A firm that rents out camera heads, small robot arms and animated props needs a low-profile RC servo, which swings a horn through half a turn on command. Its units change hands every week. Customers jam the arms, tug on the leads and work in dust and rain. A failure on a job costs the firm more than the servo does, so this is a premium product and price comes second to survival. The firm's own bench wants to change worn gears with a screwdriver and no soldering iron.

The bays exist already. The servo hangs between two bars 41 mm apart, in a slot 20.5 mm wide, on four M4 screws at 49.5 × 10 mm. One bar comes off for fitting. The output axis stands 11.5 mm from the middle of the screws, toward the end where the lead leaves below the bar. The horns have a 25-tooth, 5.9 mm spline and an M3 screw, and need the shaft to end 14.4 mm above the mounting face. A three-wire lead brings 8.4 V and position pulses.

The maker is a small machining and gear-cutting shop. Its finest gear cutter is module 0.3, and it grinds no bore under 3 mm.

| Need | Target or limit |
|---|---|
| Yearly volume | 4,000 |
| Stall torque at 8.4 V | 2.21 N m (22.5 kg cm) |
| Rated torque, held | 0.74 N m (3.77 kg on a 20 mm horn) |
| Speed, unloaded | 632 degrees/s |
| Travel | 180 degrees |
| Supply power at stall | 25 W at most |
| Lost motion at the horn | 0.8 degrees at most |
| Depth below the mounting face | 19 mm at most |
| Mass | 70 g at most |
| Surroundings | dust, splashes, air to 40 °C |

---

**What a jammed arm does**

The worst case is a customer holding the arm while the servo pushes. At 2.21 N m a 20 mm horn pulls sideways on the shaft with 2.21 / 0.020 = 110 N. This will happen often, so I size teeth, pins and stop for full stall torque. The rated 0.74 N m sets the heat.

**Reaching 258:1 in a 20 mm slot**

A motor 16 mm across fits the width: its 16.1 mm pocket leaves 1.95 mm each side. A coreless motor of that size runs at 27,000 rpm. The output needs 632 / 6 = 105 rpm, so the ratio must be near 256.

Three meshes would be simpler, but they don't fit. The last wheel carries 2.21 N m / 7.5 mm = 295 N at its teeth and needs module 0.5. At 17 mm across it has 34 teeth, which gives 3.1:1 on an 11-tooth pinion. The other two meshes would then need 9.1:1 each. With 8-tooth pinions at module 0.3, that means 73 teeth and a 21.9 mm wheel.

Four meshes fit: 56/8 × 52/12 × 53/11 × 30/17 = 257.9. The first three each total 64 teeth at module 0.3, so they share one centre distance, 9.6 mm. The train folds to and fro between two axes, and only the output needs a third, 11.75 mm further on.

**Standing the motor under its own gears**

The motor stands upright at the end away from the output. Lying down, it would take 16 mm of height instead of 12. The shaft's end is fixed at 14.4 mm above the mounting face, so the extra 4 mm would push the 17.1 mm depth to 21.1 mm, over the limit.

The second gear must then turn above the motor pinion, on the same axis. A small hood on the deck carries its lower bush, and its wheel is a bell that hangs round the hood. The hood is open on one side, where the first wheel reaches in to the motor pinion.

**More motor current than the lead may bring**

Stall needs 2.21 / 257.9 / 0.67 = 12.8 mN m at the motor, with 0.67 as an estimated train efficiency. The motor gives 2.8 mN m per ampere. Fed directly with 2.95 A it would reach only about 1.4 N m at the horn. So the bridge chops the supply and holds 4.6 A in the winding: 4.6 × 2.8 = 12.9 mN m. That costs 4.6² × 1.16 ohm = 24.5 W from the supply. The firmware allows it for 1.5 s, drops to 1.55 A, and cuts a stall after 8 s.

**Two small bearings for a hard-used shaft**

Two 6 × 10 × 2.5 ball bearings hold the output. The lower one sits inside the gear's hub, round a post on the deck. It reaches 1 mm up into the toothed part, which saves that much height.

A 12 mm bearing would be stronger, but in the 12.6 mm hub it leaves a 0.3 mm wall. The hub can't grow much, because the hob must clear it inside the 13.25 mm root circle. The consequence: at stall the lower bearing sees 244 N from the mesh and up to 65 N from the horn, about 310 N against a static rating near 220 N, and the upper one up to 246 N. At rated torque both see a third of that. Both must give way to caged needle rollers on steel rings: in the same room, twelve of 1 × 2 mm bear 44 × 6/7 × 12 × 2 × 1 = 905 N by ISO 76. Unlike the balls they take no end thrust, so faces for it have still to be worked out. Bronze bushes would cost some 0.1 × 556 N × 3 mm = 0.17 N m in friction, more than a longer motor can make up.

**Teeth, pin and the grinding limit**

Wheels and pinions are case-hardening steel 16MnCr5, hobbed. A hob can't run out past a pinion into a bigger wheel beside it, so each compound gear is two pieces. The wheel's round bore presses 0.02 mm tight on the pinion's turned-down teeth, which grip like a knurl, with retaining compound. The motor pinion carries little and is brass.

The first and third gears turn on one 2.02 mm centre pin. As a simply supported beam it sees 207 N × 4.5 mm / 0.81 mm³ = 1,150 MPa at stall, so it is a bought, hardened bearing-steel pin. The third gear has a phosphor bronze sleeve. The first pinion's 2.05 mm bore is too small for the shop to grind, so it is reamed before hardening with extra clearance. Three flanged brass bushes hold the pin's top and the second gear's journals.

**A case that carries heat and keeps rain out**

Holding 0.74 N m takes 1.55 A, and 1.55² × 1.47 ohm (winding hot) = 3.5 W. A plastic case would trap that. The case is 6061-T6 aluminium in three layers, with heat-sink paste round the motor. It is milled: castings would need draft on 0.95 mm walls, and the seats, threads and seams would be machined anyway.

Lips locate the layers. A 0.5 mm silicone cord at each seam is squeezed 24%, and the cavity's corners are cut off so that the four M2 screws stay outside the seal. Another ring seals the shaft. The ear holes are open slots, since closed ones would leave 0.25 mm at the ear's tip.

**Feedback, lead and end of travel**

A potentiometer under the deck is driven straight by the output gear. Its split blade springs 0.04 mm in a slot, so gear play doesn't reach the reading. Its legs solder into the control board below. The lead leaves through a silicone grommet with a flange on each side of the wall. No wire crosses a moving joint.

The controller ends the travel at ±90 degrees. At ±95 a lug on the output gear lands flat on a rib in the top case: 2.21 N m / 5.9 mm = 375 N on 1.2 × 2.7 mm, or 115 MPa.

**Building it and opening it again**

The hood's bush goes in first. Motor, potentiometer, board and grommet follow from below. Then the first gear slides in under the hood, and the centre pin drops through it. The motor pinion is only 1.6 mm long, so the wheel passes 0.1 mm above it and the motor can stay in place. The second gear, output and third gear drop in from above, then the top case. The cover closes the bottom, and four screws clamp all three layers.

For service the same four screws free the top case, and all four steel gears come out. A pressed pin would hold the first, since it could only be knocked out from behind the soldered board. So the pin slides in a 2.03 mm seat with 0.003 to 0.017 mm of play, and the top case keeps it down.

**Verdicts**

- Volume, 4,000 a year: suits milling and hobbing; not costed.
- Stall torque: missed with a warm winding, by estimate; to be tested with a cold one. The sum gives 12.9 mN m × 257.9 × 0.67 = 2.23 N m, only 1% spare, and that with a cold winding. A warm one needs more power for the same current, so the lead's limit then cuts the torque, to 1.98 N m at 1.47 ohm; a dry train would give less too. So the motor must give its torque on a fifth less heat; 1.9 mm of depth and 4 g are left for a longer one. Its winding could grow from 6.8 to 8.7 mm and save about 1 − 6.8 / 8.7 = 22%, which is barely enough, so its maker's figures must still be checked.
- Rated torque in 40 °C air: missed on an unmounted servo, by estimate. The case warms by about 50 K and current folds back at 80 °C on the motor's can, so full torque holds to about 30 °C. The bars will help; to be tested in the bay. For 40 °C the new motor must hold it on 3.5 × 40 / 50 = 2.8 W.
- Speed: 27,000 / 257.9 × 6 = 628 degrees/s, missed by 0.6% at the motor's nominal speed. The new one needs 27,200 rpm while it turns the train, not running free.
- Travel: met, 180 degrees, with 5 more to each stop.
- Supply power: not shown. The firmware holds the lead to 2.95 A, or 24.8 W, which stays within 25 W only if it reads the current to 0.9%. The reading's error must be worked out.
- Lost motion: missed, by estimate. Tooth backlash gives 0.38 degrees. The sleeve's 0.015 mm of play swings the third gear about its mesh with the second, and adds 0.015 × 12.2 / 7.95 / 7.5 mm = 0.18 degrees. The pin's play at both ends adds up to 0.19, the second gear's 0.05 and the output's sliding rings up to 0.08, which makes 0.88. Sleeve and bushes must be sized closer to the pin, and the result tested.
- Depth: met as drawn, 17.1 mm. A motor longer by the full 1.9 mm would leave nothing for tolerances, so its length is still to be settled.
- Bay and horn: met. The body is 40.6 × 20 mm, and spline, screw and axis are as given.
- Mass: not shown. I estimate about 61 g for the drawn parts, and some 5 g for the long lead and its plug. The 4 g left must also carry the board's components and all that the model still lacks, so the sum must be done again with them.
- Dust and splashes: to be tested. The shaft ring passes the spline's tips at assembly and at every gear change, and could be nicked; the tips need a cover for that.
- Tugs on the lead: not shown. Only the grommet's grip, 1.2 mm holes on 1.4 mm wires, keeps a pull off the solder joints. I have yet to work out and test what it holds.
- Gear change without soldering: met for the four steel gears, missed for the motor pinion, which is pressed on its shaft. The motor must plug in, to change with its pinion, and a plug for 4.6 A has still to be found for the 4.3 mm under the board. The sliding pin's seat is to be tested for wear.
- Premium cost: not costed.

Hard use will find these spots first: the two output bearings, both overloaded at stall; the third mesh, whose flanks see an estimated 2,300 MPa at stall, where case-hardened steel endures about 1,500; and the stop, which has no buffer for a full-speed hit. Before release I must work out how many stalls that mesh survives, and what such a hit does to lug and teeth. There is no brake. After a cut stall the firmware makes the bridge short the motor, and the rated load sinks at 1.0 A × 1.47 ohm / 8.4 V = 18% of full speed; to be tested. When power goes, an arm still drops. The bridge must then hold the same short on stored charge, which must last until the arm is down, 180 / (0.18 × 632) = 1.6 s for that load without friction, and longer with it or for a lighter one. That store has still to be sized and tested.

The model that follows still lacks the needle rollers, the stronger motor, its plug, the closer bores round pin and journals, and the bridge's stored charge. All five hold up its release, the stored charge first.

design.py (build123d, millimetres) builds the pieces and their assembly, and ends with product, the parts list, where each made piece names the folder of its shop programs. Its other words: bodies: what moves as one, the first standing still; joins: how the copies of a body hold; joints: a tree, each at 0 in the pose drawn; stops: copies that meet at the end of a range; couples: gears, screws, belts and cables; cables: drawn only; order: each copy with the way it comes from, and how far; show: about six seconds of the product at work; yearly: how many are made in a year; spec: the ratings, loads, sizes and flows of such a product; drives: what moves each axis; tools: tool points with their payload; tolerances: datums, sizes and fits that matter, by piece. Part 1 of 2:

FILE: design.py
"""Low-profile digital servo: 258:1 steel spur train, coreless motor, milled aluminium case."""

import math
from collections import namedtuple

from build123d import *


# Case, outside. Names in Z_ are heights above the bottom pad.
CASE_L, CASE_W, CASE_R = 40.6, 20, 1.5
Z_RIM, Z_LOWER_SEAM, Z_UPPER_SEAM = 1.5, 2.5, 14.3
Z_SHOULDER, Z_PAD, Z_BOSS = 26, 26.6, 27.4
SHOULDER_CHAMFER = 0.5
PAD_L, PAD_W, PAD_R, PAD_CHAMFER = 36.6, 16.2, 2, 0.4
BOSS_D, BOSS_CHAMFER = 13, 0.2
FOOT_L, FOOT_R, FOOT_CHAMFER = 30.6, 1, 0.3
OUTPUT_X = 11.5

# Ears: standard-size servo bay, four open holes on 49.5 x 10
EARS_L, EAR_R, Z_EAR, EAR_T = 54.4, 1.5, 17.1, 2.5
EAR_PITCH, EAR_HOLE_D, EAR_SLOT_W = (49.5, 10), 4.4, 3.2

# Output spline: 25T x 5.9 servo horn standard
SPLINE_TEETH, SPLINE_D, SPLINE_ROOT_D, SPLINE_LAND = 25, 5.9, 5.2, 0.1
Z_SPLINE, Z_TIP, SPLINE_CHAMFER, NECK_D = 27.8, 31.5, 0.4, 5.1
HORN_SCREW, HORN_THREAD_L, HORN_DRILL_L = 3, 5, 6.5

# Screws
COARSE_PITCH = {1.6: 0.35, 2: 0.4, 3: 0.5}
SCREW_PITCH, SCREW_HEAD_D, SCREW_HEAD_H, SCREW_HEAD_R = (35.4, 16), 3.5, 1.4, 0.8
CASE_SCREW, CASE_SCREW_L, CASE_SCREW_HOLE = 2, 18, 2.2
CASE_THREAD_L, CASE_DRILL_L = 6, 7
SMALL_SCREW, SMALL_SCREW_L, SMALL_SCREW_HOLE = 1.6, 3, 1.8
SMALL_HEAD_D, SMALL_HEAD_H, SMALL_HEAD_R = 3.2, 1.3, 0.6

# Every bore, seat and spigot is entered over a lead-in; other edges are only broken
LEAD_IN, EDGE = 0.3, 0.1

# Gear train: 56/8 x 52/12 x 53/11 x 30/17 = 258:1
Gear = namedtuple("Gear", "module teeth shift tip_d")
FINE, COARSE = 0.3, 0.5  # modules; the first meshes are as fine as a hob cuts
PRESSURE_ANGLE, BACKLASH = 20, 0.015  # the backlash comes off each gear of a mesh, and leaves room for the quench
MOTOR_PINION, WHEEL_1 = Gear(FINE, 8, 0.65, 3.25), Gear(FINE, 56, -0.65, 17)
PINION_1, WHEEL_2 = Gear(FINE, 12, 0.85, 4.55), Gear(FINE, 52, -0.85, 15.7)
PINION_2, WHEEL_3 = Gear(FINE, 11, 0.5, 4.15), Gear(FINE, 53, -0.5, 16.2)
PINION_3, OUTPUT_WHEEL = Gear(COARSE, 17, 0.5, 9.95), Gear(COARSE, 30, -0.5, 15.4)


def centre_distance(pinion, wheel):
    return pinion.module * (pinion.teeth + wheel.teeth) / 2


CENTRE_X = OUTPUT_X - centre_distance(PINION_3, OUTPUT_WHEEL)
MOTOR_X = CENTRE_X - centre_distance(MOTOR_PINION, WHEEL_1)  # gear 2 stands on the same axis, over the motor

# Each wheel has a round ground bore, and is pressed against a shoulder on the ground stub teeth of its pinion, which grip
# like a straight knurl. Gears 1, 2 and 3 hold 7, 3 and 3 times their stall torque.
WHEEL_1_BORE, WHEEL_2_BORE, WHEEL_3_BORE, PRESS = 3.9, 3.6, 9.2, 0.02

# Gear stack, each as (underside, top)
Z_DECK, Z_BUSH, END_FLOAT = Z_UPPER_SEAM, 23.6, 0.1
Z_HOOD_ROOF = (17, 18.6)
BUSH_FLANGE_D, BUSH_FLANGE_T = 5, 0.3
Z_MOTOR_PINION = (14.2, 15.8)  # the first wheel passes over it, under the hood's roof
Z_PINION_1, Z_WHEEL_1 = (Z_DECK, 17.2), (14.5, 15.5)
Z_PINION_2, Z_WHEEL_2 = (Z_HOOD_ROOF[1] + BUSH_FLANGE_T, Z_BUSH - END_FLOAT), (15.8, 17)
STUB_PROUD = 0.1  # the third pinion stands above its wheel and takes the thrust, so that the teeth clear the bush of gear 2
Z_PINION_3, Z_WHEEL_3 = (Z_PINION_1[1], Z_BUSH - END_FLOAT), (20.5, Z_BUSH - END_FLOAT - STUB_PROUD)
Z_OUTPUT_WHEEL = (17.3, 20.3)
BELL_D, BELL_BORE, Z_BELL_WEB = 8.6, 6.9, (Z_PINION_2[0], 20.3)

# Gears 1 and 3 run on the centre pin, which slides 2.3 diameters deep onto the floor of its seat; the top case keeps it down.
# The second pinion is solid with its two journals, which have the pin's size and run in bushes.
PIN_SEAT_D, VENT_D, PIN_CHAMFER = 2.03, 1, 0.2
PIN_D, CENTRE_PIN_L, Z_PIN_FOOT, PIN_JOURNAL_L = 2.02, 16, 9.6, 1.9
BUSH_SEAT_D, BUSH_L, Z_BUSH_SEAT, SLEEVE_L = 4, 1.9, 25.8, 6
BUSH_BORE = 2.035  # bushes and sleeve are sized again after pressing
PINION_1_BORE = 2.05  # too small to grind: reamed with room for the quench and the wheel's press

# Output bearings: MR106, 6 x 10 x 2.5. The outer rings are pressed and the inner ones slide, so that the top case lifts off.
# Post, seats, lips and threads are masked for anodising, and keep these sizes.
BEARING_BORE, BEARING_D, BEARING_W = 6, 10, 2.5
JOURNAL_D, SEAT_D = BEARING_BORE - 0.01, BEARING_D - 0.01  # g6 and N7
INNER_RING_D, OUTER_RING_BORE, ABUTMENT_D, RELIEF_D, RELIEF_H = 7.1, 8.8, 6.8, 8.4, 0.2
Z_LOWER_BEARING, Z_UPPER_BEARING, Z_POST = 15.8, 23.7, 18.2
Z_COLLAR = Z_UPPER_BEARING - END_FLOAT
HUB_D, UNDERCUT_D, UNDERCUT_W = 12.6, 5.8, 0.4
SHAFT_HOLE_D = 6.1

# Lead-in for the shaft ring on the journal's end, to ISO 3601-2: it rises twice the ring's squeeze, and blends into the journal
RING_LEAD_L, RING_LEAD_ANGLE, RING_LEAD_R = 0.5, 20, 0.3
RING_LEAD_RISE, Z_RING_LEAD = RING_LEAD_L * math.tan(math.radians(RING_LEAD_ANGLE)), Z_BOSS - RING_LEAD_L

# Travel and hard stop: a lug, solid with the output gear, lands flat on a rib of the top case (115 MPa at stall)
TRAVEL, OVERTRAVEL = 90, 5  # degrees to each side
STOP_W, STOP_REACH, STOP_FILLET, Z_STOP = 2.4, 6.5, 1.6, 23.3
RIB_BACK_X, RIB_R, Z_RIB, RIB_BORE, WHEEL_3_ROOM_R = 3, 2.1, 20.6, 10.6, 8.3

# Cavity, locating lips and seals, alike at both seams. A seam ring is squeezed 24%, and fills 60% of its rebate.
CAVITY_L, CAVITY_W, CAVITY_CUT, CAVITY_R, Z_CEILING = 38.7, 18.1, 5.8, 3, Z_BUSH + BUSH_FLANGE_T
LIP_H, LIP_T, LIP_PLAY = 1.5, 0.7, 0.025
CORD_D, REBATE_W, REBATE_H, REBATE_LEAD_ANGLE = 0.5, 0.38, 0.8, 30
Z_SHAFT_SEAL, GLAND_W, GLAND_H = 26.3, 0.4, 0.6
HOOD_D, WHEEL_1_ROOM_R = 6, 8.6
TRAY_L, TRAY_W, TRAY_R, Z_TRAY, FILM_T, FILM_PLAY = 29.4, 14.4, 3.5, 0.7, 0.1, 0.3

# Motor. Its pilot centres in the bore that also takes the lower bush of gear 2.
MOTOR_D, MOTOR_L, Z_MOTOR_FACE, MOTOR_POCKET_D = 16, 12, 13, 16.1
CAP_D, CAP_L, PILOT_D, PILOT_L, PILOT_PLAY = 9.2, 1.7, BUSH_SEAT_D, 1, 0.04
MOTOR_SHAFT_D, KNURL_D, MOTOR_SCREW_PITCH, MOTOR_THREAD_L = 1, 1.04, 10, 2.3
TAB_REACH, TAB_PITCH, TAB_W, TAB_T, Z_TAB = 6.5, 7, 1.2, 0.3, 1.9

# Potentiometer. Its three legs pass through the board and are soldered from the cover's side.
POT_W, POT_R, POT_PLAY, Z_POT = 10, 1.8, 0.1, (8.4, 12.8)
POT_BUSH_D, POT_BUSH_L, POT_SHAFT_D, POT_SHAFT_HOLE = 4.5, 1.2, 2.5, 3
POT_SCREW_X, POT_SCREW_PITCH, POT_EAR_D, POT_THREAD_L, POT_DRILL_L = 4.4, 9, 3.6, 3, 3.8
SLOT_L, SLOT_W, SLOT_DEPTH = 4.5, 1.6, 2.2
BLADE_SPRING, BLADE_SLIT_W, BLADE_SLIT_L = 0.04, 0.5, 6.5
LEG_X, LEG_PITCH, LEG_D, LEG_L, LEG_HOLE_D = 6.6, 2, 0.6, 4.1, 0.8

# Board and its bay
BOARD_T, Z_LEDGE, BOARD_PLAY, BOARD_X, BOARD_MOTOR_R = 0.8, 5.9, 0.2, (-3.5, 17.5), 8.4
BAY_X, BAY_W, BAY_R, Z_BAY = 1.5, 16.1, 1.7, 9.2
LEAD_PAD_X, LEAD_PAD_PITCH = 15.6, 1.8
MOTOR_PAD_X, MOTOR_PAD_PITCH = 6.2, 12

# Lead and grommet. Sections are (width, height).
Z_LEAD, WIRE_D, LEAD_END_X, LEAD_STAGGER = 4.3, 1.4, 34.1, 0.8
MOTOR_WIRE_D = 0.9
FLANGE, FLANGE_T, GROMMET_L, GROMMET_R = (6.6, 4.2), 1.4, 5.3, 0.25
TAPER_ROOT, TAPER_TIP = (6, 3.5), (5.4, 2.6)
NOTCH_W, Z_NOTCH, NOTCH_L = 5.6, 5.7, 3
INNER_FLANGE_W, INNER_FLANGE_T, Z_INNER_FLANGE = 7.8, 1.6, 6.8
NECK_SQUEEZE, PASSAGE_D, PASSAGE_WEB = 0.15, 1.2, 0.6  # the squeeze is on each side

UP, DOWN, FLIPPED = (0, 0, 1), (0, 0, -1), (0, 180, 0)
ON_BASE = (Align.CENTER, Align.CENTER, Align.MIN)
FROM_LEFT = (Align.MIN, Align.CENTER)


def corners(pitch):
    return [(i * pitch[0] / 2, j * pitch[1] / 2) for i in (-1, 1) for j in (-1, 1)]


def pair(x, pitch):
    return [(x, -pitch / 2), (x, pitch / 2)]


def polar(radius, degrees):
    return radius * math.cos(math.radians(degrees)), radius * math.sin(math.radians(degrees))


def height(span):
    return span[1] - span[0]


def levels(origin):
    """Sketch planes by product height, for a piece whose own origin lies at that height."""
    return lambda z: Plane.XY.offset(z - origin)


def half_pitch(gear):
    """Turns a gear so that a gap, not a tooth, points along +x."""
    return 0, 0, 180 / gear.teeth


def top_rim(part):
    return part.faces().sort_by(Axis.Z)[-1].outer_wire().edges()


def turned(points):
    """Half section of a round piece, from (radius, z) corners."""
    with BuildSketch(Plane.XZ) as section:
        with BuildLine():
            Polyline(*points, close=True)
        make_face()
    return section.sketch


def cavity_outline(grow=0):
    """The eight-sided room between the corner screws."""
    with BuildSketch() as outline:
        Rectangle(CAVITY_L + 2 * grow, CAVITY_W + 2 * grow)
        chamfer(outline.vertices(), CAVITY_CUT + grow * (2 - math.sqrt(2)))
        fillet(outline.vertices(), CAVITY_R + grow)
    return outline.sketch


def cavity_between(x0, x1, width, radius):
    """A stretch of the cavity, with a cutter's radius in its new corners."""
    with BuildSketch() as outline:
        add(cavity_outline())
        with Locations((x0, 0)):
            Rectangle(x1 - x0, width, align=FROM_LEFT, mode=Mode.INTERSECT)
        fillet([v for v in outline.vertices() if min(abs(v.X - x0), abs(v.X - x1), abs(abs(v.Y) - width / 2)) < 1e-4], radius)
    return outline.sketch


def gear_room_outline():
    """Behind the stop rib: room for the second pinion and the third wheel."""
    with BuildSketch() as outline:
        add(cavity_between(-CASE_L, RIB_BACK_X, CASE_W, RIB_R))
        with Locations((CENTRE_X, 0)):
            Circle(WHEEL_3_ROOM_R)
    return outline.sketch


def stop_room_outline():
    """The lug's sweep. Each face of the rib lies as the lug's flank does at the end of its overtravel."""
    lean = math.radians(OVERTRAVEL)
    apex = OUTPUT_X - STOP_W / 2 / math.cos(lean)
    back = apex - CASE_W * math.tan(lean)
    with BuildSketch() as outline:
        add(cavity_outline())
        Polygon((apex, 0), (back, -CASE_W), (CASE_L, -CASE_W), (CASE_L, CASE_W), (back, CASE_W), align=None, mode=Mode.INTERSECT)
        fillet(outline.vertices().sort_by(Axis.X)[:2], RIB_R)
    return outline.sketch


def stop_outline():
    """The output gear's collar with its lug, which points along +x."""
    with BuildSketch() as outline:
        Rectangle(2 * STOP_REACH, STOP_W, align=FROM_LEFT)
        Circle(STOP_REACH, mode=Mode.INTERSECT)
        Circle(ABUTMENT_D / 2)
        fillet([v for v in outline.vertices() if 0 < v.X < ABUTMENT_D / 2 and abs(v.Y) > EDGE], STOP_FILLET)
    return outline.sketch


def bay_outline():
    return cavity_between(BAY_X, CASE_L, BAY_W, BAY_R)


def pot_pocket_outline(grow=0):
    """Square pocket that keys the potentiometer."""
    with BuildSketch() as outline, Locations((OUTPUT_X, 0)):
        RectangleRounded(POT_W + POT_PLAY + 2 * grow, POT_W + POT_PLAY + 2 * grow, POT_R - POT_PLAY + grow)
    return outline.sketch


def deck_outline():
    """Inside of the upper lip, eased where the first wheel passes."""
    with BuildSketch() as outline:
        add(cavity_outline(-LIP_T))
        with Locations((CENTRE_X, 0)):
            Circle(WHEEL_1_ROOM_R)
    return outline.sketch


def abutment_outline():
    """Shoulder under the lower bearing, eased where the first wheel passes."""
    with BuildSketch() as outline:
        with Locations((OUTPUT_X, 0)):
            Circle(ABUTMENT_D / 2)
        with Locations((CENTRE_X, 0)):
            Circle(WHEEL_1_ROOM_R, mode=Mode.SUBTRACT)
    return outline.sketch


def board_outline():
    with BuildSketch() as outline:
        add(cavity_outline(-BOARD_PLAY))
        with Locations((BOARD_X[0], 0)):
            Rectangle(height(BOARD_X), CASE_W, align=FROM_LEFT, mode=Mode.INTERSECT)
        with Locations((MOTOR_X, 0)):
            Circle(BOARD_MOTOR_R, mode=Mode.SUBTRACT)
    return outline.sketch


def tooth_gaps(gear, backlash=BACKLASH):
    """The spaces between involute teeth, with round roots. One tooth points along +x."""
    angle, pitch_r = math.radians(PRESSURE_ANGLE), gear.module * gear.teeth / 2
    base_r, root_r = pitch_r * math.cos(angle), pitch_r - gear.module * (1.25 - gear.shift)
    form_r = math.hypot(base_r, max(0, pitch_r * math.sin(angle) - gear.module * (1 - gear.shift) / math.sin(angle)))
    outer_r = gear.tip_d / 2 + 0.01
    thickness = gear.module * (math.pi / 2 + 2 * gear.shift * math.tan(angle)) - backlash

    def flank(radius, side):
        roll = math.acos(base_r / radius)
        half_tooth = thickness / (2 * pitch_r) + math.tan(angle) - angle - math.tan(roll) + roll
        return polar(radius, side * (180 / gear.teeth - math.degrees(half_tooth)))

    with BuildSketch() as gap:
        with BuildLine():
            for side in (-1, 1):
                ThreePointArc(*(flank(form_r + share * (outer_r - form_r), side) for share in (0, 0.4, 1)))
            ThreePointArc(flank(form_r, -1), (root_r, 0), flank(form_r, 1))
            ThreePointArc(flank(outer_r, -1), (outer_r, 0), flank(outer_r, 1))
        make_face()
    with BuildSketch() as gaps:
        with PolarLocations(0, gear.teeth, 180 / gear.teeth):
            add(gap.sketch)
    return gaps.sketch


def spline_groove(k):
    """Corners of one vee between two spline teeth."""
    middle, outer_r = 360 * k / SPLINE_TEETH, SPLINE_D / 2 + 0.01
    mouth = 180 / SPLINE_TEETH - math.degrees(SPLINE_LAND / SPLINE_D)
    floor = math.degrees(SPLINE_LAND / SPLINE_ROOT_D)
    return [polar(outer_r, middle - mouth), polar(SPLINE_ROOT_D / 2, middle - floor), polar(SPLINE_ROOT_D / 2, middle + floor), polar(outer_r, middle + mouth)]


def tapped_hole(size, thread_l, drill_l):
    """Half section of a blind tapped hole that runs up from z = 0 and ends in the drill's point."""
    core_r = (size - COARSE_PITCH[size]) / 2
    point = core_r / math.tan(math.radians(70))
    return turned([(0, 0), (size / 2, 0), (size / 2, thread_l), (core_r, thread_l), (core_r, drill_l), (0, drill_l + point)])


def lead_in(diameter):
    """Chamfers the mouth of a bore that runs up from each current location."""
    Cone(diameter / 2 + LEAD_IN, diameter / 2 - EDGE, LEAD_IN + EDGE, align=ON_BASE, mode=Mode.SUBTRACT)


def seal_rebate():
    """Room for a seam ring above z = 0. Its mouth is wider than the cord, and eases over it."""
    wall, flare = REBATE_W - LIP_PLAY, LEAD_IN * math.tan(math.radians(REBATE_LEAD_ANGLE))
    extrude(cavity_outline(wall + flare), LEAD_IN, dir=UP, taper=REBATE_LEAD_ANGLE, mode=Mode.SUBTRACT)
    extrude(cavity_outline(wall), REBATE_H, dir=UP, mode=Mode.SUBTRACT)


def make_top_case():
    level = levels(Z_UPPER_SEAM)
    with BuildPart() as thread:
        revolve(tapped_hole(CASE_SCREW, CASE_THREAD_L, CASE_DRILL_L), Axis.Z)
    with BuildPart() as case:
        with BuildSketch():
            RectangleRounded(CASE_L, CASE_W, CASE_R)
        extrude(amount=Z_SHOULDER - Z_UPPER_SEAM)
        chamfer(top_rim(case), SHOULDER_CHAMFER)
        with BuildSketch(level(Z_SHOULDER)):
            RectangleRounded(PAD_L, PAD_W, PAD_R)
        extrude(amount=Z_PAD - Z_SHOULDER)
        chamfer(top_rim(case), PAD_CHAMFER)
        with BuildSketch(level(Z_SHOULDER)), Locations((OUTPUT_X, 0)):
            Circle(BOSS_D / 2)
        extrude(amount=Z_BOSS - Z_SHOULDER)
        chamfer(top_rim(case), BOSS_CHAMFER)

        # Ears with their open holes
        with BuildSketch(level(Z_EAR)):
            RectangleRounded(EARS_L, CASE_W, EAR_R)
            with Locations(*corners(EAR_PITCH)):
                Circle(EAR_HOLE_D / 2, mode=Mode.SUBTRACT)
            with Locations(*corners((EARS_L, EAR_PITCH[1]))):
                Rectangle(EARS_L - EAR_PITCH[0], EAR_SLOT_W, mode=Mode.SUBTRACT)
        extrude(amount=EAR_T)

        # Seal rebate, gear cavity, and the rib that the stop lug meets
        seal_rebate()
        extrude(cavity_outline(), Z_RIB - Z_UPPER_SEAM, dir=UP, mode=Mode.SUBTRACT)
        with BuildSketch(level(Z_RIB)):
            add([gear_room_outline(), stop_room_outline()])
            with Locations((OUTPUT_X, 0)):
                Circle(RIB_BORE / 2)
        extrude(amount=Z_CEILING - Z_RIB, mode=Mode.SUBTRACT)

        # Bearing seat, relief over the inner ring, seal gland and shaft hole
        z_seat = Z_UPPER_BEARING + BEARING_W
        for diameter, z in ((SEAT_D, z_seat), (RELIEF_D, Z_SHAFT_SEAL), (BEARING_BORE + 2 * GLAND_W, Z_SHAFT_SEAL + GLAND_H), (SHAFT_HOLE_D, Z_BOSS)):
            with BuildSketch(level(Z_CEILING)), Locations((OUTPUT_X, 0)):
                Circle(diameter / 2)
            extrude(amount=z - Z_CEILING, mode=Mode.SUBTRACT)

        # Bush seats and screw threads
        with BuildSketch(level(Z_CEILING)), Locations((CENTRE_X, 0), (MOTOR_X, 0)):
            Circle(BUSH_SEAT_D / 2)
        extrude(amount=Z_BUSH_SEAT - Z_CEILING, mode=Mode.SUBTRACT)
        for x, diameter in ((OUTPUT_X, SEAT_D), (CENTRE_X, BUSH_SEAT_D), (MOTOR_X, BUSH_SEAT_D)):
            with Locations(level(Z_CEILING)), Locations((x, 0)):
                lead_in(diameter)
        with Locations(*corners(SCREW_PITCH)):
            add(thread.part, mode=Mode.SUBTRACT)
    return case.part


def make_middle_case():
    level = levels(Z_LOWER_SEAM)
    with BuildPart() as thread:
        revolve(tapped_hole(SMALL_SCREW, POT_THREAD_L, POT_DRILL_L), Axis.Z)
    with BuildPart() as case:
        with BuildSketch():
            RectangleRounded(CASE_L, CASE_W, CASE_R)
        extrude(amount=Z_UPPER_SEAM - Z_LOWER_SEAM)

        # Locating lip round the deck
        extrude(level(Z_DECK) * cavity_outline(-LIP_PLAY), LIP_H, dir=UP)
        chamfer(top_rim(case), LEAD_IN)
        extrude(level(Z_DECK) * deck_outline(), LIP_H, dir=UP, mode=Mode.SUBTRACT)

        # Post of the lower bearing
        extrude(level(Z_DECK) * abutment_outline(), Z_LOWER_BEARING - Z_DECK, dir=UP)
        with BuildSketch(level(Z_LOWER_BEARING)), Locations((OUTPUT_X, 0)):
            Circle(JOURNAL_D / 2)
        extrude(amount=Z_POST - Z_LOWER_BEARING)
        chamfer(top_rim(case), LEAD_IN)

        # Hood over the motor pinion; the first wheel slides in under its roof
        with BuildSketch(level(Z_DECK)), Locations((MOTOR_X, 0)):
            Circle(HOOD_D / 2)
        extrude(amount=Z_HOOD_ROOF[1] - Z_DECK)
        with BuildSketch(level(Z_DECK)), Locations((CENTRE_X - WHEEL_1_ROOM_R, 0)):
            Rectangle(HOOD_D, HOOD_D, align=FROM_LEFT)
        extrude(amount=Z_HOOD_ROOF[0] - Z_DECK, mode=Mode.SUBTRACT)

        # From below: seal rebate, board ledge, bay, motor and potentiometer pockets
        seal_rebate()
        for outline, z in ((cavity_outline(), Z_LEDGE), (bay_outline(), Z_BAY), (pot_pocket_outline(), Z_MOTOR_FACE)):
            extrude(outline, z - Z_LOWER_SEAM, dir=UP, mode=Mode.SUBTRACT)
        extrude(level(Z_BAY) * pot_pocket_outline(LEAD_IN), LEAD_IN, dir=UP, taper=45, mode=Mode.SUBTRACT)
        for x, diameter, z0, z1 in (
            (MOTOR_X, MOTOR_POCKET_D, Z_LEDGE, Z_MOTOR_FACE), (MOTOR_X, PILOT_D, Z_MOTOR_FACE, Z_HOOD_ROOF[1]),
            (OUTPUT_X, POT_BUSH_D, Z_MOTOR_FACE, Z_MOTOR_FACE + POT_BUSH_L), (OUTPUT_X, POT_SHAFT_HOLE, Z_MOTOR_FACE + POT_BUSH_L, Z_POST),
        ):
            with Locations(level(z0)), Locations((x, 0)):
                Cylinder(diameter / 2, z1 - z0, align=ON_BASE, mode=Mode.SUBTRACT)
                lead_in(diameter)
        with Locations(level(Z_BAY)), Locations(*pair(POT_SCREW_X, POT_SCREW_PITCH)):
            add(thread.part, mode=Mode.SUBTRACT)

        # Grommet notch, with a lead-in on both flanks
        half, top = NOTCH_W / 2, Z_NOTCH - Z_LOWER_SEAM
        with BuildSketch(Plane.YZ.offset(CASE_L / 2)):
            Polygon((half + LEAD_IN, 0), (half, LEAD_IN), (half, top), (-half, top), (-half, LEAD_IN), (-half - LEAD_IN, 0), align=None)
        extrude(amount=-NOTCH_L, mode=Mode.SUBTRACT)

        # Seat of the centre pin, with a hole to vent it; lead-ins from above; screw holes
        with Locations(level(Z_DECK)), Locations((CENTRE_X, 0)):
            CounterBoreHole(VENT_D / 2, PIN_SEAT_D / 2, Z_DECK - Z_PIN_FOOT, depth=Z_DECK - Z_LEDGE)
        for x, diameter, z in ((CENTRE_X, PIN_SEAT_D, Z_DECK), (MOTOR_X, BUSH_SEAT_D, Z_HOOD_ROOF[1])):
            with Locations(level(z)), Locations(Location((x, 0, 0), FLIPPED)):
                lead_in(diameter)
        with Locations(level(Z_DECK)), Locations(*pair(MOTOR_X, MOTOR_SCREW_PITCH)):
            Hole(SMALL_SCREW_HOLE / 2, Z_DECK - Z_MOTOR_FACE)
        with Locations(*corners(SCREW_PITCH)):
            Hole(CASE_SCREW_HOLE / 2)
    return case.part


def make_bottom_cover():
    level = levels(0)
    with BuildPart() as cover:
        with BuildSketch():
            RectangleRounded(FOOT_L, CASE_W, FOOT_R)
        extrude(amount=Z_RIM)
        chamfer(cover.edges().group_by(Axis.Z)[0], FOOT_CHAMFER)
        with BuildSketch(level(Z_RIM)):
            RectangleRounded(CASE_L, CASE_W, CASE_R)
        extrude(amount=Z_LOWER_SEAM - Z_RIM)

        # Locating lip, lowered for the grommet at both ends, so that the cover fits either way round
        extrude(level(Z_LOWER_SEAM) * cavity_outline(-LIP_PLAY), LIP_H, dir=UP)
        chamfer(top_rim(cover), LEAD_IN)
        extrude(level(Z_LOWER_SEAM) * cavity_outline(-LIP_T), LIP_H, dir=UP, mode=Mode.SUBTRACT)
        with BuildSketch(level(Z_LOWER_SEAM + REBATE_H)):
            Rectangle(CASE_L, INNER_FLANGE_W)
        extrude(amount=LIP_H, mode=Mode.SUBTRACT)

        # Tray for the motor's brush cap and the wires
        with BuildSketch(level(Z_TRAY)):
            RectangleRounded(TRAY_L, TRAY_W, TRAY_R)
        extrude(amount=Z_LOWER_SEAM - Z_TRAY, mode=Mode.SUBTRACT)
        with Locations(*corners(SCREW_PITCH)):
            Hole(CASE_SCREW_HOLE / 2)
    return cover.part


def output_shaft_profile(stock=0):
    """From the spline's tip down to the gear's rim; stock is left on the journal and its lead-in for grinding."""
    journal_r, tip_r, c = JOURNAL_D / 2 + stock, OUTPUT_WHEEL.tip_d / 2, EDGE
    points = [
        (SPLINE_D / 2 - SPLINE_CHAMFER, Z_TIP), (SPLINE_D / 2, Z_TIP - SPLINE_CHAMFER),
        (SPLINE_D / 2, Z_SPLINE + SPLINE_CHAMFER), (NECK_D / 2, Z_SPLINE), (NECK_D / 2, Z_BOSS),
        (journal_r - RING_LEAD_RISE, Z_BOSS), (journal_r, Z_RING_LEAD),
        (journal_r, Z_COLLAR + UNDERCUT_W), (UNDERCUT_D / 2, Z_COLLAR + UNDERCUT_W), (UNDERCUT_D / 2, Z_COLLAR),
        (ABUTMENT_D / 2, Z_COLLAR), (ABUTMENT_D / 2, Z_OUTPUT_WHEEL[1]), (tip_r - c, Z_OUTPUT_WHEEL[1]), (tip_r, Z_OUTPUT_WHEEL[1] - c),
    ]
    return [(r, z - Z_LOWER_BEARING) for r, z in points]


def output_hub_profile():
    """From the hub's face up to the gear's rim."""
    tip_r, z, c = OUTPUT_WHEEL.tip_d / 2, Z_OUTPUT_WHEEL[0] - Z_LOWER_BEARING, EDGE
    return [(HUB_D / 2 - LEAD_IN, 0), (HUB_D / 2, LEAD_IN), (HUB_D / 2, z), (tip_r - c, z), (tip_r, z + c)]


def output_pocket_profile(stock=0):
    """Seat of the lower bearing, from its mouth to the relief over the inner ring."""
    seat_r = SEAT_D / 2 - stock
    return [(seat_r + LEAD_IN + stock, 0), (seat_r, LEAD_IN + stock), (seat_r, BEARING_W), (RELIEF_D / 2, BEARING_W), (RELIEF_D / 2, BEARING_W + RELIEF_H)]


def make_output_gear():
    level, length = levels(Z_LOWER_BEARING), Z_TIP - Z_LOWER_BEARING
    with BuildPart() as thread:
        revolve(tapped_hole(HORN_SCREW, HORN_THREAD_L, HORN_DRILL_L), Axis.Z)
    with BuildPart() as gear:
        revolve(turned([(0, length), *output_shaft_profile(), *output_hub_profile()[::-1], *output_pocket_profile(), (0, BEARING_W + RELIEF_H)]), Axis.Z)
        fillet([e for e in gear.edges().filter_by(GeomType.CIRCLE) if math.isclose(e.arc_center.Z, Z_RING_LEAD - Z_LOWER_BEARING)], RING_LEAD_R)
        extrude(level(Z_OUTPUT_WHEEL[0]) * tooth_gaps(OUTPUT_WHEEL), height(Z_OUTPUT_WHEEL), dir=UP, mode=Mode.SUBTRACT)
        with BuildSketch(level(Z_SPLINE)), PolarLocations(0, SPLINE_TEETH):
            Polygon(*spline_groove(0)[::-1], (SPLINE_D / 2 + SPLINE_LAND, 0), align=None)
        extrude(amount=Z_TIP - Z_SPLINE, mode=Mode.SUBTRACT)
        with Locations(Location((0, 0, length), (180, 0, 0))):
            add(thread.part, mode=Mode.SUBTRACT)

        # Stop lug, and the slot for the potentiometer's blade
        extrude(level(Z_OUTPUT_WHEEL[1]) * stop_outline(), Z_STOP - Z_OUTPUT_WHEEL[1], dir=UP)
        for grow, depth, taper in ((LEAD_IN, LEAD_IN, 45), (0, SLOT_DEPTH, 0)):
            with BuildSketch(Plane.XY.offset(BEARING_W + RELIEF_H)):
                SlotOverall(SLOT_L + 2 * grow, SLOT_W + 2 * grow, rotation=90)
            extrude(amount=depth, taper=taper, mode=Mode.SUBTRACT)
    return gear.part


def barrel(diameter, length, edge=EDGE):
    """Outside of a plain round with both edges broken, upward from z = 0."""
    return [(diameter / 2 - edge, 0), (diameter / 2, edge), (diameter / 2, length - edge), (diameter / 2 - edge, length)]


def bore(diameter, length, lower=0, upper=0):
    """Inside of a ring, downward from its top, with a chamfer at either mouth."""
    r = diameter / 2
    return [*([(r + upper, length)] if upper else []), (r, length - upper), (r, lower), *([(r + lower, 0)] if lower else [])]


def pinion_profile(gear, wheel_bore, length, stub_l):
    """Outside of a pinion, upward from its stub end."""
    stub_r, tip_r = (wheel_bore + PRESS) / 2, gear.tip_d / 2
    return [(stub_r - LEAD_IN, 0), (stub_r, LEAD_IN), (stub_r, stub_l), (tip_r, stub_l), (tip_r, length - EDGE), (tip_r - EDGE, length)]


PROFILE_1 = pinion_profile(PINION_1, WHEEL_1_BORE, height(Z_PINION_1), Z_WHEEL_1[1] - Z_PINION_1[0])
PROFILE_2 = pinion_profile(PINION_2, WHEEL_2_BORE, height(Z_PINION_2), height(Z_BELL_WEB))
PROFILE_3 = pinion_profile(PINION_3, WHEEL_3_BORE, height(Z_PINION_3), height(Z_WHEEL_3) + STUB_PROUD)


def toothed(gear, section, width):
    """A turned blank with teeth from z = 0 up."""
    with BuildPart() as part:
        revolve(turned(section), Axis.Z)
        extrude(tooth_gaps(gear), width, dir=UP, mode=Mode.SUBTRACT)
    return part.part


def make_motor_pinion():
    length = height(Z_MOTOR_PINION)
    return toothed(MOTOR_PINION, [*barrel(MOTOR_PINION.tip_d, length), *bore(MOTOR_SHAFT_D, length, lower=EDGE)], length)


def make_pinion_1():
    length = height(Z_PINION_1)
    return toothed(PINION_1, [*PROFILE_1, *bore(PINION_1_BORE, length, upper=LEAD_IN)], length)


def make_pinion_2():
    """Cut on its shaft, with a journal at each end."""
    length = height(Z_PINION_2)
    journal = barrel(PIN_D, length + 2 * PIN_JOURNAL_L, PIN_CHAMFER)
    ends = [(r, z - PIN_JOURNAL_L) for r, z in journal]
    return toothed(PINION_2, [(0, ends[0][1]), *ends[:2], (PIN_D / 2, 0), *PROFILE_2, (PIN_D / 2, length), *ends[2:], (0, ends[-1][1])], length)


def make_pinion_3():
    length = height(Z_PINION_3)
    return toothed(PINION_3, [*PROFILE_3, *bore(BUSH_SEAT_D, length, upper=LEAD_IN)], length)


def flat_wheel(gear, width, hole_d):
    """The face at the top seats on the pinion's shoulder."""
    return toothed(gear, [*barrel(gear.tip_d, width), *bore(hole_d, width, upper=EDGE)], width)


def make_wheel_1():
    return flat_wheel(WHEEL_1, height(Z_WHEEL_1), WHEEL_1_BORE)


def make_wheel_3():
    return flat_wheel(WHEEL_3, height(Z_WHEEL_3), WHEEL_3_BORE)


def make_wheel_2():
    """A bell: its rim hangs round the hood, its web carries the pinion."""
    width, hollow, length = height(Z_WHEEL_2), Z_BELL_WEB[0] - Z_WHEEL_2[0], Z_BELL_WEB[1] - Z_WHEEL_2[0]
    outside = [*barrel(WHEEL_2.tip_d, width), (BELL_D / 2, width), *barrel(BELL_D, length)[2:]]
    inside = [*bore(WHEEL_2_BORE, length, upper=EDGE)[:2], (WHEEL_2_BORE / 2, hollow), *bore(BELL_BORE, hollow)]
    return toothed(WHEEL_2, [*outside, *inside], width)


def bush_profile():
    """Outside of a flanged bush, upward from its thrust face."""
    return [(BUSH_FLANGE_D / 2, 0), (BUSH_FLANGE_D / 2, BUSH_FLANGE_T), ((BUSH_SEAT_D + PRESS) / 2, BUSH_FLANGE_T), *barrel(BUSH_SEAT_D + PRESS, BUSH_L, LEAD_IN)[2:]]


def make_pin_bush():
    with BuildPart() as bush:
        revolve(turned([*bush_profile(), *bore(BUSH_BORE, BUSH_L, lower=LEAD_IN)]), Axis.Z)
    return bush.part


def make_gear_sleeve():
    """Lines the third pinion, flush with the face that rests on the first."""
    outside = [*barrel(BUSH_SEAT_D + PRESS, SLEEVE_L)[:2], *barrel(BUSH_SEAT_D + PRESS, SLEEVE_L, LEAD_IN)[2:]]
    with BuildPart() as sleeve:
        revolve(turned([*outside, *bore(BUSH_BORE, SLEEVE_L, lower=LEAD_IN)]), Axis.Z)
    return sleeve.part


def lead_passage():
    """Follows the ribbon's three wires, and is tight on them: it seals the lead and takes its pull."""
    with BuildSketch() as passage:
        with GridLocations(WIRE_D, 0, 3, 1):
            Circle(PASSAGE_D / 2)
        Rectangle(2 * WIRE_D, PASSAGE_WEB)
    return passage.sketch


def make_grommet():
    """As moulded, before the case squeezes its neck; along x from the case's end face, centred on the lead."""
    across = Plane.YZ.offset
    foot, top = Z_LOWER_SEAM - NECK_SQUEEZE - Z_LEAD, Z_NOTCH + NECK_SQUEEZE - Z_LEAD
    step, wall = foot + REBATE_H, (CASE_L - CAVITY_L) / 2
    land, back = wall - REBATE_W + LIP_PLAY, wall + INNER_FLANGE_T
    with BuildPart() as grommet:
        for x, size in ((FLANGE_T, TAPER_ROOT), (GROMMET_L, TAPER_TIP)):
            with BuildSketch(across(x)):
                RectangleRounded(*size, GROMMET_R)
        loft()
        with BuildSketch(across(0)):
            RectangleRounded(*FLANGE, GROMMET_R)
        extrude(amount=FLANGE_T)

        # Neck in the wall's notch, stepped over the seam ring
        with BuildSketch(Plane.XZ):
            Polygon((0, foot), (0, top), (-back, top), (-back, step), (-land, step), (-land, foot), align=None)
        extrude(amount=NOTCH_W / 2 + NECK_SQUEEZE, both=True)

        # Inner flange: it lies against the wall on both sides of the notch and above it, and takes a pull on the lead
        with BuildSketch(Plane.XY.offset(step)):
            with Locations((-CASE_L / 2, 0)):
                add(cavity_outline())
            with Locations((-back, 0)):
                Rectangle(back, INNER_FLANGE_W, align=FROM_LEFT, mode=Mode.INTERSECT)
        extrude(amount=Z_INNER_FLANGE - Z_LEAD - step)
        with BuildSketch(across(-back)):
            add(lead_passage())
        extrude(amount=back + GROMMET_L, mode=Mode.SUBTRACT)
    return grommet.part


def make_board():
    with BuildPart() as board:
        extrude(board_outline(), BOARD_T, dir=UP)
        with Locations((LEG_X, 0)), GridLocations(0, LEG_PITCH, 1, 3):
            Hole(LEG_HOLE_D / 2)
    return board.part


def make_insulator():
    with BuildPart() as film:
        with BuildSketch():
            RectangleRounded(TRAY_L - 2 * FILM_PLAY, TRAY_W - 2 * FILM_PLAY, TRAY_R - FILM_PLAY)
        extrude(amount=FILM_T)
    return film.part


# Bought parts

CUP_D, CUP_WALL, CUP_Z, AIR_GAP = 14, 0.5, (-9.8, -3), 0.2  # the motor's self-supporting winding


def make_motor():
    """Can, magnet and brush cap; the mounting face is z = 0."""
    can_l, bore_r = MOTOR_L - CAP_L, MOTOR_SHAFT_D / 2 + 0.03
    outer_r, inner_r, floor, roof = CUP_D / 2 + AIR_GAP, CUP_D / 2 - CUP_WALL - AIR_GAP, CUP_Z[0] - AIR_GAP, CUP_Z[1] + AIR_GAP
    magnet_end, pilot_r = CUP_Z[0] + CUP_WALL + AIR_GAP, (PILOT_D - PILOT_PLAY) / 2
    with BuildPart() as motor:
        revolve(turned([
            (bore_r, PILOT_L), (pilot_r - EDGE, PILOT_L), (pilot_r, PILOT_L - EDGE), (pilot_r, 0), (MOTOR_D / 2 - LEAD_IN, 0), (MOTOR_D / 2, -LEAD_IN),
            (MOTOR_D / 2, -can_l), (CAP_D / 2, -can_l), (CAP_D / 2, -MOTOR_L), (0, -MOTOR_L), (0, floor), (outer_r, floor), (outer_r, roof),
            (inner_r, roof), (inner_r, magnet_end), (bore_r, magnet_end),
        ]), Axis.Z)
        with BuildSketch(), Locations(*pair(0, MOTOR_SCREW_PITCH)):
            Circle(SMALL_SCREW / 2)
        extrude(amount=-MOTOR_THREAD_L, mode=Mode.SUBTRACT)
        with BuildSketch(Plane.XY.offset(Z_TAB - Z_MOTOR_FACE)), Locations(*pair(0, TAB_PITCH)):
            Rectangle(TAB_REACH, TAB_W, align=FROM_LEFT)
        extrude(amount=-TAB_T)
    return motor.part


def make_motor_rotor():
    """Cup winding and shaft, knurled where the pinion sits."""
    knurl, cup_r = [z - Z_MOTOR_FACE for z in Z_MOTOR_PINION], CUP_D / 2
    with BuildPart() as rotor:
        revolve(turned([
            (0, CUP_Z[0]), (cup_r, CUP_Z[0]), (cup_r, CUP_Z[1]), (cup_r - CUP_WALL, CUP_Z[1]), (cup_r - CUP_WALL, CUP_Z[0] + CUP_WALL),
            (MOTOR_SHAFT_D / 2, CUP_Z[0] + CUP_WALL), (MOTOR_SHAFT_D / 2, knurl[0]), (KNURL_D / 2, knurl[0]),
            (KNURL_D / 2, knurl[1] - EDGE), (KNURL_D / 2 - EDGE, knurl[1]), (0, knurl[1]),
        ]), Axis.Z)
    return rotor.part


def make_potentiometer():
    """Body with bush, two screw ears and three legs; its back is z = 0."""
    ear_x = POT_SCREW_X - OUTPUT_X
    with BuildPart() as pot:
        with BuildSketch():
            RectangleRounded(POT_W, POT_W, POT_R)
        extrude(amount=height(Z_POT))
        with BuildSketch(Plane.XY.offset(height(Z_POT))):
            Circle((POT_BUSH_D - PILOT_PLAY) / 2)
        extrude(amount=POT_BUSH_L)
        chamfer(top_rim(pot), EDGE)
        with BuildSketch():
            with Locations((ear_x, 0)):
                SlotCenterToCenter(POT_SCREW_PITCH, POT_EAR_D, rotation=90)
                Rectangle(-ear_x, POT_W, align=FROM_LEFT)
            with Locations(*pair(ear_x, POT_SCREW_PITCH)):
                Circle(SMALL_SCREW_HOLE / 2, mode=Mode.SUBTRACT)
        extrude(amount=Z_BAY - Z_POT[0])
        with BuildSketch(), Locations((LEG_X - OUTPUT_X, 0)), GridLocations(0, LEG_PITCH, 1, 3):
            Circle(LEG_D / 2)
        extrude(amount=-LEG_L)
        with BuildSketch(Plane.XY.offset(Z_BAY - Z_POT[0])):
            Circle((POT_SHAFT_D + PILOT_PLAY) / 2)
        extrude(amount=height(Z_POT) + POT_BUSH_L, mode=Mode.SUBTRACT)
    return pot.part


def make_potentiometer_shaft():
    """Split, with two flats that spring against the output gear's slot, so that the feedback has no play."""
    z_flats = Z_LOWER_BEARING + BEARING_W
    with BuildPart() as shaft:
        Cylinder(POT_SHAFT_D / 2, z_flats - Z_BAY, align=ON_BASE)
        with BuildSketch(Plane.XY.offset(z_flats - Z_BAY)):
            Circle(POT_SHAFT_D / 2)
            Rectangle(SLOT_W + BLADE_SPRING, SLOT_L, mode=Mode.INTERSECT)
        extrude(amount=SLOT_DEPTH)
        chamfer(top_rim(shaft), PIN_CHAMFER)
        with BuildSketch(Plane.XY.offset(z_flats + SLOT_DEPTH - Z_BAY)):
            Rectangle(BLADE_SLIT_W, SLOT_L)
        extrude(amount=-BLADE_SLIT_L, mode=Mode.SUBTRACT)
    return shaft.part


def make_bearing_inner_ring():
    with BuildPart() as ring:
        Cylinder(INNER_RING_D / 2, BEARING_W, align=ON_BASE)
        Hole(BEARING_BORE / 2)
    return ring.part


def make_bearing_outer_ring():
    """With the room of balls and cage, which lie back from both faces."""
    cage_r, race_r, back = INNER_RING_D / 2 + 0.03, OUTER_RING_BORE / 2, RELIEF_H
    with BuildPart() as ring:
        revolve(turned([(cage_r, back), (race_r, back), (race_r, 0), *barrel(BEARING_D, BEARING_W), (race_r, BEARING_W), (race_r, BEARING_W - back), (cage_r, BEARING_W - back)]), Axis.Z)
    return ring.part


def make_centre_pin():
    with BuildPart() as pin:
        Cylinder(PIN_D / 2, CENTRE_PIN_L, align=ON_BASE)
        chamfer(pin.edges().filter_by(GeomType.CIRCLE), PIN_CHAMFER)
    return pin.part


def make_seam_ring():
    """An O-ring, stretched round a lip."""
    path = cavity_outline(REBATE_W / 2 - LIP_PLAY).wire()
    with BuildPart() as ring:
        with BuildSketch(Plane(path @ 0, z_dir=path % 0)):
            Circle(CORD_D / 2)
        sweep(path=path)
    return ring.part


def make_shaft_ring():
    with BuildPart() as ring:
        Torus((BEARING_BORE + GLAND_W) / 2, CORD_D / 2)
    return ring.part


def pan_screw(size, length, head_d, head_h, head_r):
    """Cross-recessed pan head screw; the head bears on z = 0."""
    with BuildPart() as screw:
        Cylinder(head_d / 2, head_h, align=ON_BASE)
        fillet(top_rim(screw), head_r)
        with BuildSketch():
            Circle(size / 2)
        extrude(amount=-length)
        chamfer(screw.edges().group_by(Axis.Z)[0], size / 8)
        for plane in (Plane.XZ, Plane.YZ):
            with BuildSketch(plane), Locations((0, head_h)):
                Trapezoid(size, 0.7 * head_h, 55, align=(Align.CENTER, Align.MIN), rotation=180)
            extrude(amount=size / 9, both=True, mode=Mode.SUBTRACT)
    return screw.part


def make_case_screw():
    return pan_screw(CASE_SCREW, CASE_SCREW_L, SCREW_HEAD_D, SCREW_HEAD_H, SCREW_HEAD_R)


def make_small_screw():
    return pan_screw(SMALL_SCREW, SMALL_SCREW_L, SMALL_HEAD_D, SMALL_HEAD_H, SMALL_HEAD_R)

if __name__ == "__main__":
    bush, seam_ring = make_pin_bush(), make_seam_ring()
    inner_ring, outer_ring = make_bearing_inner_ring(), make_bearing_outer_ring()
    case_screw, small_screw = make_case_screw(), make_small_screw()
    assembly = Compound(children=[
        Location((0, 0, Z_LOWER_SEAM)) * make_middle_case(),  # Middle case-1
        Location((0, 0, Z_UPPER_SEAM)) * make_top_case(),  # Top case-1
        Location((0, 0, 0)) * make_bottom_cover(),  # Bottom cover-1
        Location((OUTPUT_X, 0, Z_LOWER_BEARING)) * make_output_gear(),  # Output gear-1
        Location((CENTRE_X, 0, Z_PINION_3[1]), FLIPPED) * make_pinion_3(),  # Third pinion-1
        Location((CENTRE_X, 0, Z_WHEEL_3[1]), (180, 0, 0)) * make_wheel_3(),  # Third wheel-1
        Location((CENTRE_X, 0, Z_PINION_3[0])) * make_gear_sleeve(),  # Gear sleeve-1
        Location((MOTOR_X, 0, Z_PINION_2[0])) * make_pinion_2(),  # Second pinion-1
        Location((MOTOR_X, 0, Z_WHEEL_2[0])) * make_wheel_2(),  # Second wheel-1
        Location((CENTRE_X, 0, Z_PINION_1[0]), half_pitch(PINION_1)) * make_pinion_1(),  # First pinion-1
        Location((CENTRE_X, 0, Z_WHEEL_1[0])) * make_wheel_1(),  # First wheel-1
        Location((MOTOR_X, 0, Z_MOTOR_PINION[0]), half_pitch(MOTOR_PINION)) * make_motor_pinion(),  # Motor pinion-1
        Location((MOTOR_X, 0, Z_MOTOR_FACE)) * make_motor(),  # Motor-1
        Location((MOTOR_X, 0, Z_MOTOR_FACE)) * make_motor_rotor(),  # Motor rotor-1
        Location((OUTPUT_X, 0, Z_POT[0])) * make_potentiometer(),  # Potentiometer-1
        Location((OUTPUT_X, 0, Z_BAY)) * make_potentiometer_shaft(),  # Potentiometer shaft-1
        Location((CENTRE_X, 0, Z_PIN_FOOT)) * make_centre_pin(),  # Centre pin-1
        *[Location((x, 0, Z_BUSH)) * bush for x in (CENTRE_X, MOTOR_X)],  # Pin bush
        Location((MOTOR_X, 0, Z_PINION_2[0]), FLIPPED) * bush,  # Pin bush-3
        *[Location((OUTPUT_X, 0, z)) * inner_ring for z in (Z_LOWER_BEARING, Z_UPPER_BEARING)],  # Bearing inner ring
        *[Location((OUTPUT_X, 0, z)) * outer_ring for z in (Z_LOWER_BEARING, Z_UPPER_BEARING)],  # Bearing outer ring
        *[Location((0, 0, z + REBATE_H / 2)) * seam_ring for z in (Z_LOWER_SEAM, Z_UPPER_SEAM)],  # Seam ring
        Location((OUTPUT_X, 0, Z_SHAFT_SEAL + GLAND_H / 2)) * make_shaft_ring(),  # Shaft ring-1
        Location((0, 0, Z_LEDGE - BOARD_T)) * make_board(),  # Control board-1
        Location((0, 0, Z_TRAY)) * make_insulator(),  # Insulator-1
        Location((CASE_L / 2, 0, Z_LEAD)) * make_grommet(),  # Grommet-1
        *[Location((x, y, Z_DECK)) * small_screw for x, y in pair(MOTOR_X, MOTOR_SCREW_PITCH)],  # Small screw
        *[Location((x, y, Z_POT[0]), FLIPPED) * small_screw for x, y in pair(POT_SCREW_X, POT_SCREW_PITCH)],  # Small screw
        *[Location((x, y, Z_RIM), FLIPPED) * case_screw for x, y in corners(SCREW_PITCH)],  # Case screw
    ])


def thread(size, at, z0, z1, male=False):
    return {"male": male, "d": size, "pitch": COARSE_PITCH[size], "from": [*at, z0], "to": [*at, z1]}


def hinge(name, x, z):
    return {"name": name, "type": "hinge", "on": "case", "moves": name, "at": [x, 0, z], "axis": UP}


def mesh(follows, drive, pinion_gear, wheel_gear, between):
    return {"follows": follows, "drive": drive, "ratio": -wheel_gear.teeth / pinion_gear.teeth, "between": between}


def held(band, *rounds):
    """One tolerance band for upright round faces, each as (diameter, x of its axis, a z on it)."""
    return {"features": [{"at": [x, 0, z], "d": diameter, "size": band} for diameter, x, z in rounds]}


def wire(diameter, finish, *points):
    return {"d": diameter, "finish": finish, "through": [["case", at, way] for at, way in points]}


def put(copies, way, travel):
    return {"put": copies, "from": way, "travel": travel}


def group(name, *steps):
    return {"group": name, "steps": list(steps)}


ALUMINIUM, GEAR_STEEL, BRASS, BRONZE = "aluminium 6061-T6", "case-hardening steel 16MnCr5", "brass C360", "phosphor bronze"
# 4.6 A x 2.8 mN m/A x 258 x 0.67 = 2.2 N m, for 4.6 A squared x 1.16 ohm / 8.4 V = 2.9 A from the supply
SUPPLY_V, STALL_A, PEAK_A, MOTOR_OHMS = 8.4, 2.95, 4.6, 1.1
MOTOR = f"coreless DC motor 16 x 12, {SUPPLY_V} V, 27000 rpm, {MOTOR_OHMS} ohm, 12.9 mN m at {PEAK_A} A, winding to 125 C, knurled shaft"
POT = "rotary potentiometer 5 kohm, 220 degrees, 10 x 10, split flatted shaft, board legs"
BEARING = "ball bearing MR106 6x10x2.5"
RATED_NM, STALL_NM, DEGREES_A_SECOND, HORN_R = 0.74, 2.21, 632, 20
EAST, WEST, Z_BOARD = (1, 0, 0), (-1, 0, 0), Z_LEDGE - BOARD_T
OVER_LIP, PAST_HOOD = 1.4, 6.6  # the first gear comes down beside the hood, slides in over the lip and the motor pinion, and drops onto the deck

product = {
    "name": "Low-profile digital servo, 22.5 kg cm, 180 degrees",
    "yearly": 4000,
    "pieces": {
        "Top case": {"folder": "top_case", "material": ALUMINIUM, "finish": "#dfe2ec anodised aluminium",
                     "threads": [thread(CASE_SCREW, at, 0, CASE_THREAD_L) for at in corners(SCREW_PITCH)]},
        "Middle case": {"folder": "middle_case", "material": ALUMINIUM, "finish": "#e2e2e2 anodised aluminium",
                        "threads": [thread(SMALL_SCREW, at, Z_BAY - Z_LOWER_SEAM, Z_BAY - Z_LOWER_SEAM + POT_THREAD_L) for at in pair(POT_SCREW_X, POT_SCREW_PITCH)]},
        "Bottom cover": {"folder": "bottom_cover", "material": ALUMINIUM, "finish": "#dfe2ec anodised aluminium"},
        "Output gear": {"folder": "output_gear", "material": GEAR_STEEL, "finish": "steel",
                        "threads": [thread(HORN_SCREW, (0, 0), Z_TIP - Z_LOWER_BEARING, Z_TIP - Z_LOWER_BEARING - HORN_THREAD_L)]},
        "Third pinion": {"folder": "third_pinion", "material": GEAR_STEEL, "finish": "steel"},
        "Third wheel": {"folder": "third_wheel", "material": GEAR_STEEL, "finish": "steel"},
        "Second pinion": {"folder": "second_pinion", "material": GEAR_STEEL, "finish": "steel"},
        "Second wheel": {"folder": "second_wheel", "material": GEAR_STEEL, "finish": "steel"},
        "First pinion": {"folder": "first_pinion", "material": GEAR_STEEL, "finish": "steel"},
        "First wheel": {"folder": "first_wheel", "material": GEAR_STEEL, "finish": "steel"},
        "Motor pinion": {"folder": "motor_pinion", "material": BRASS, "finish": "brass"},
        "Pin bush": {"folder": "pin_bush", "material": BRASS, "finish": "brass"},
        "Gear sleeve": {"folder": "gear_sleeve", "material": BRONZE, "finish": "bronze"},
        "Grommet": {"folder": "grommet", "material": "silicone", "finish": "#e2e2e2 rubber"},
        "Control board": {"folder": "control_board", "material": "FR4", "finish": "green plastic"},
        "Insulator": {"folder": "insulator", "material": "PET", "finish": "white plastic"},
        "Motor": {"bought": MOTOR, "material": "steel", "finish": "zinc steel", "grams": 11.5,
                  "threads": [thread(SMALL_SCREW, at, 0, -MOTOR_THREAD_L) for at in pair(0, MOTOR_SCREW_PITCH)]},
        "Motor rotor": {"bought": MOTOR, "material": "steel", "finish": "copper", "grams": 1.2},
        "Potentiometer": {"bought": POT, "material": "PBT-GF30", "finish": "black plastic", "grams": 0.9},
        "Potentiometer shaft": {"bought": POT, "material": "brass", "finish": "brass", "grams": 0.4},
        "Bearing inner ring": {"bought": BEARING, "material": "bearing steel 100Cr6", "finish": "steel", "grams": 0.2},
        "Bearing outer ring": {"bought": BEARING, "material": "bearing steel 100Cr6", "finish": "steel", "grams": 0.4},
        "Centre pin": {"bought": "hardened and ground pin 2.02 x 16, diameter +-0.002, length +-0.1", "material": "bearing steel 100Cr6", "finish": "steel", "grams": 0.4},
        "Seam ring": {"bought": "O-ring 30 x 0.5 silicone", "material": "silicone", "finish": "black rubber", "grams": 0.025},
        "Shaft ring": {"bought": "ORING 5.9x0.5", "material": "silicone", "finish": "black rubber"},
        "Small screw": {"bought": "ISO7045 M1.6x3"},
        "Case screw": {"bought": "pan head screw JIS B 1111 M2 x 18, cross recess", "material": "steel", "finish": "zinc steel", "grams": 0.45,
                       "threads": [thread(CASE_SCREW, (0, 0), 0, -CASE_SCREW_L, male=True)]},
    },
    "bodies": {
        "case": ["Middle case-1"],
        "output": ["Output gear-1", "Bearing outer ring-1", "Bearing inner ring-2", "Potentiometer shaft-1"],
        "third gear": ["Third pinion-1", "Third wheel-1", "Gear sleeve-1"],
        "second gear": ["Second pinion-1", "Second wheel-1"],
        "first gear": ["First pinion-1", "First wheel-1"],
        "rotor": ["Motor rotor-1", "Motor pinion-1"],
    },
    "joins": [
        ["Gear sleeve-1", "Third pinion-1", "press"],
        ["Pin bush-1", "Top case-1", "press"], ["Pin bush-2", "Top case-1", "press"], ["Pin bush-3", "Middle case-1", "press"],
        ["Bearing outer ring-1", "Output gear-1", "press"], ["Bearing outer ring-2", "Top case-1", "press"],
        ["Motor pinion-1", "Motor rotor-1", "press"],
        # Retaining compound fills the gaps of the stub teeth as well
        ["First wheel-1", "First pinion-1", "press"], ["Second wheel-1", "Second pinion-1", "press"], ["Third wheel-1", "Third pinion-1", "press"],
        # The potentiometer's legs locate and hold the board, and dabs of silicone steady it on its ledges; the film is self-adhesive
        ["Control board-1", "Potentiometer-1", "solder"], ["Control board-1", "Middle case-1", "glue"], ["Insulator-1", "Bottom cover-1", "glue"],
    ],
    # Press fits are drawn at the middle of their bands, so that every pair within its gauges is tight.
    # The centre pin slides: its seat leaves it 0.003 to 0.017 of play.
    # The motor pinion's drilled bore stays well under the shaft's knurl.
    "tolerances": {
        "Middle case": held("JS7", (PIN_SEAT_D, CENTRE_X, (Z_PIN_FOOT + Z_DECK) / 2 - Z_LOWER_SEAM), (BUSH_SEAT_D, MOTOR_X, sum(Z_HOOD_ROOF) / 2 - Z_LOWER_SEAM)),
        "Top case": held("JS7", *((BUSH_SEAT_D, x, Z_CEILING + BUSH_L / 2 - Z_UPPER_SEAM) for x in (CENTRE_X, MOTOR_X))),
        "Pin bush": held("js7", (BUSH_SEAT_D + PRESS, 0, BUSH_L / 2)),
        "Gear sleeve": held("js7", (BUSH_SEAT_D + PRESS, 0, SLEEVE_L / 2)),
        "First pinion": held("js6", (WHEEL_1_BORE + PRESS, 0, height(Z_WHEEL_1) / 2)),
        "First wheel": held("JS6", (WHEEL_1_BORE, 0, height(Z_WHEEL_1) / 2)),
        "Second pinion": held("js6", (WHEEL_2_BORE + PRESS, 0, height(Z_BELL_WEB) / 2)),
        "Second wheel": held("JS6", (WHEEL_2_BORE, 0, sum(Z_BELL_WEB) / 2 - Z_WHEEL_2[0])),
        "Third pinion": held("js6", (WHEEL_3_BORE + PRESS, 0, height(Z_WHEEL_3) / 2)),
        "Third wheel": held("JS6", (WHEEL_3_BORE, 0, height(Z_WHEEL_3) / 2)),
        "Motor pinion": held([0, (KNURL_D - MOTOR_SHAFT_D) / 2], (MOTOR_SHAFT_D, 0, height(Z_MOTOR_PINION) / 2)),
    },
    "joints": [
        {**hinge("output", OUTPUT_X, Z_BOSS), "range": [-TRAVEL, TRAVEL]},
        hinge("third gear", CENTRE_X, Z_WHEEL_3[0]),
        hinge("second gear", MOTOR_X, Z_BELL_WEB[1]),
        hinge("first gear", CENTRE_X, Z_WHEEL_1[1]),
        hinge("rotor", MOTOR_X, Z_MOTOR_FACE),
    ],
    "couples": [
        mesh("third gear", "output", PINION_3, OUTPUT_WHEEL, ["Third pinion-1", "Output gear-1"]),
        mesh("second gear", "third gear", PINION_2, WHEEL_3, ["Second pinion-1", "Third wheel-1"]),
        mesh("first gear", "second gear", PINION_1, WHEEL_2, ["First pinion-1", "Second wheel-1"]),
        mesh("rotor", "first gear", MOTOR_PINION, WHEEL_1, ["Motor pinion-1", "First wheel-1"]),
    ],
    # The controller ends the travel; OVERTRAVEL further on, the output gear's lug meets the top case's rib
    "stops": [{"joint": "output", "at": side * (TRAVEL + OVERTRAVEL), "between": ["Output gear-1", "Top case-1"]} for side in (-1, 1)],
    "drives": [{"joint": "output", "by": ["Motor-1", "Motor rotor-1"], "rated": RATED_NM, "peak": STALL_NM, "speed": DEGREES_A_SECOND, "brake": False}],
    # The rated torque lifts this payload on a 20 mm horn; the horn is the user's, so the load stands at the spline
    "tools": [{"on": "Output gear-1", "at": [OUTPUT_X, 0, Z_TIP], "payload_kg": round(RATED_NM * 1000 / HORN_R / 9.81, 2)}],
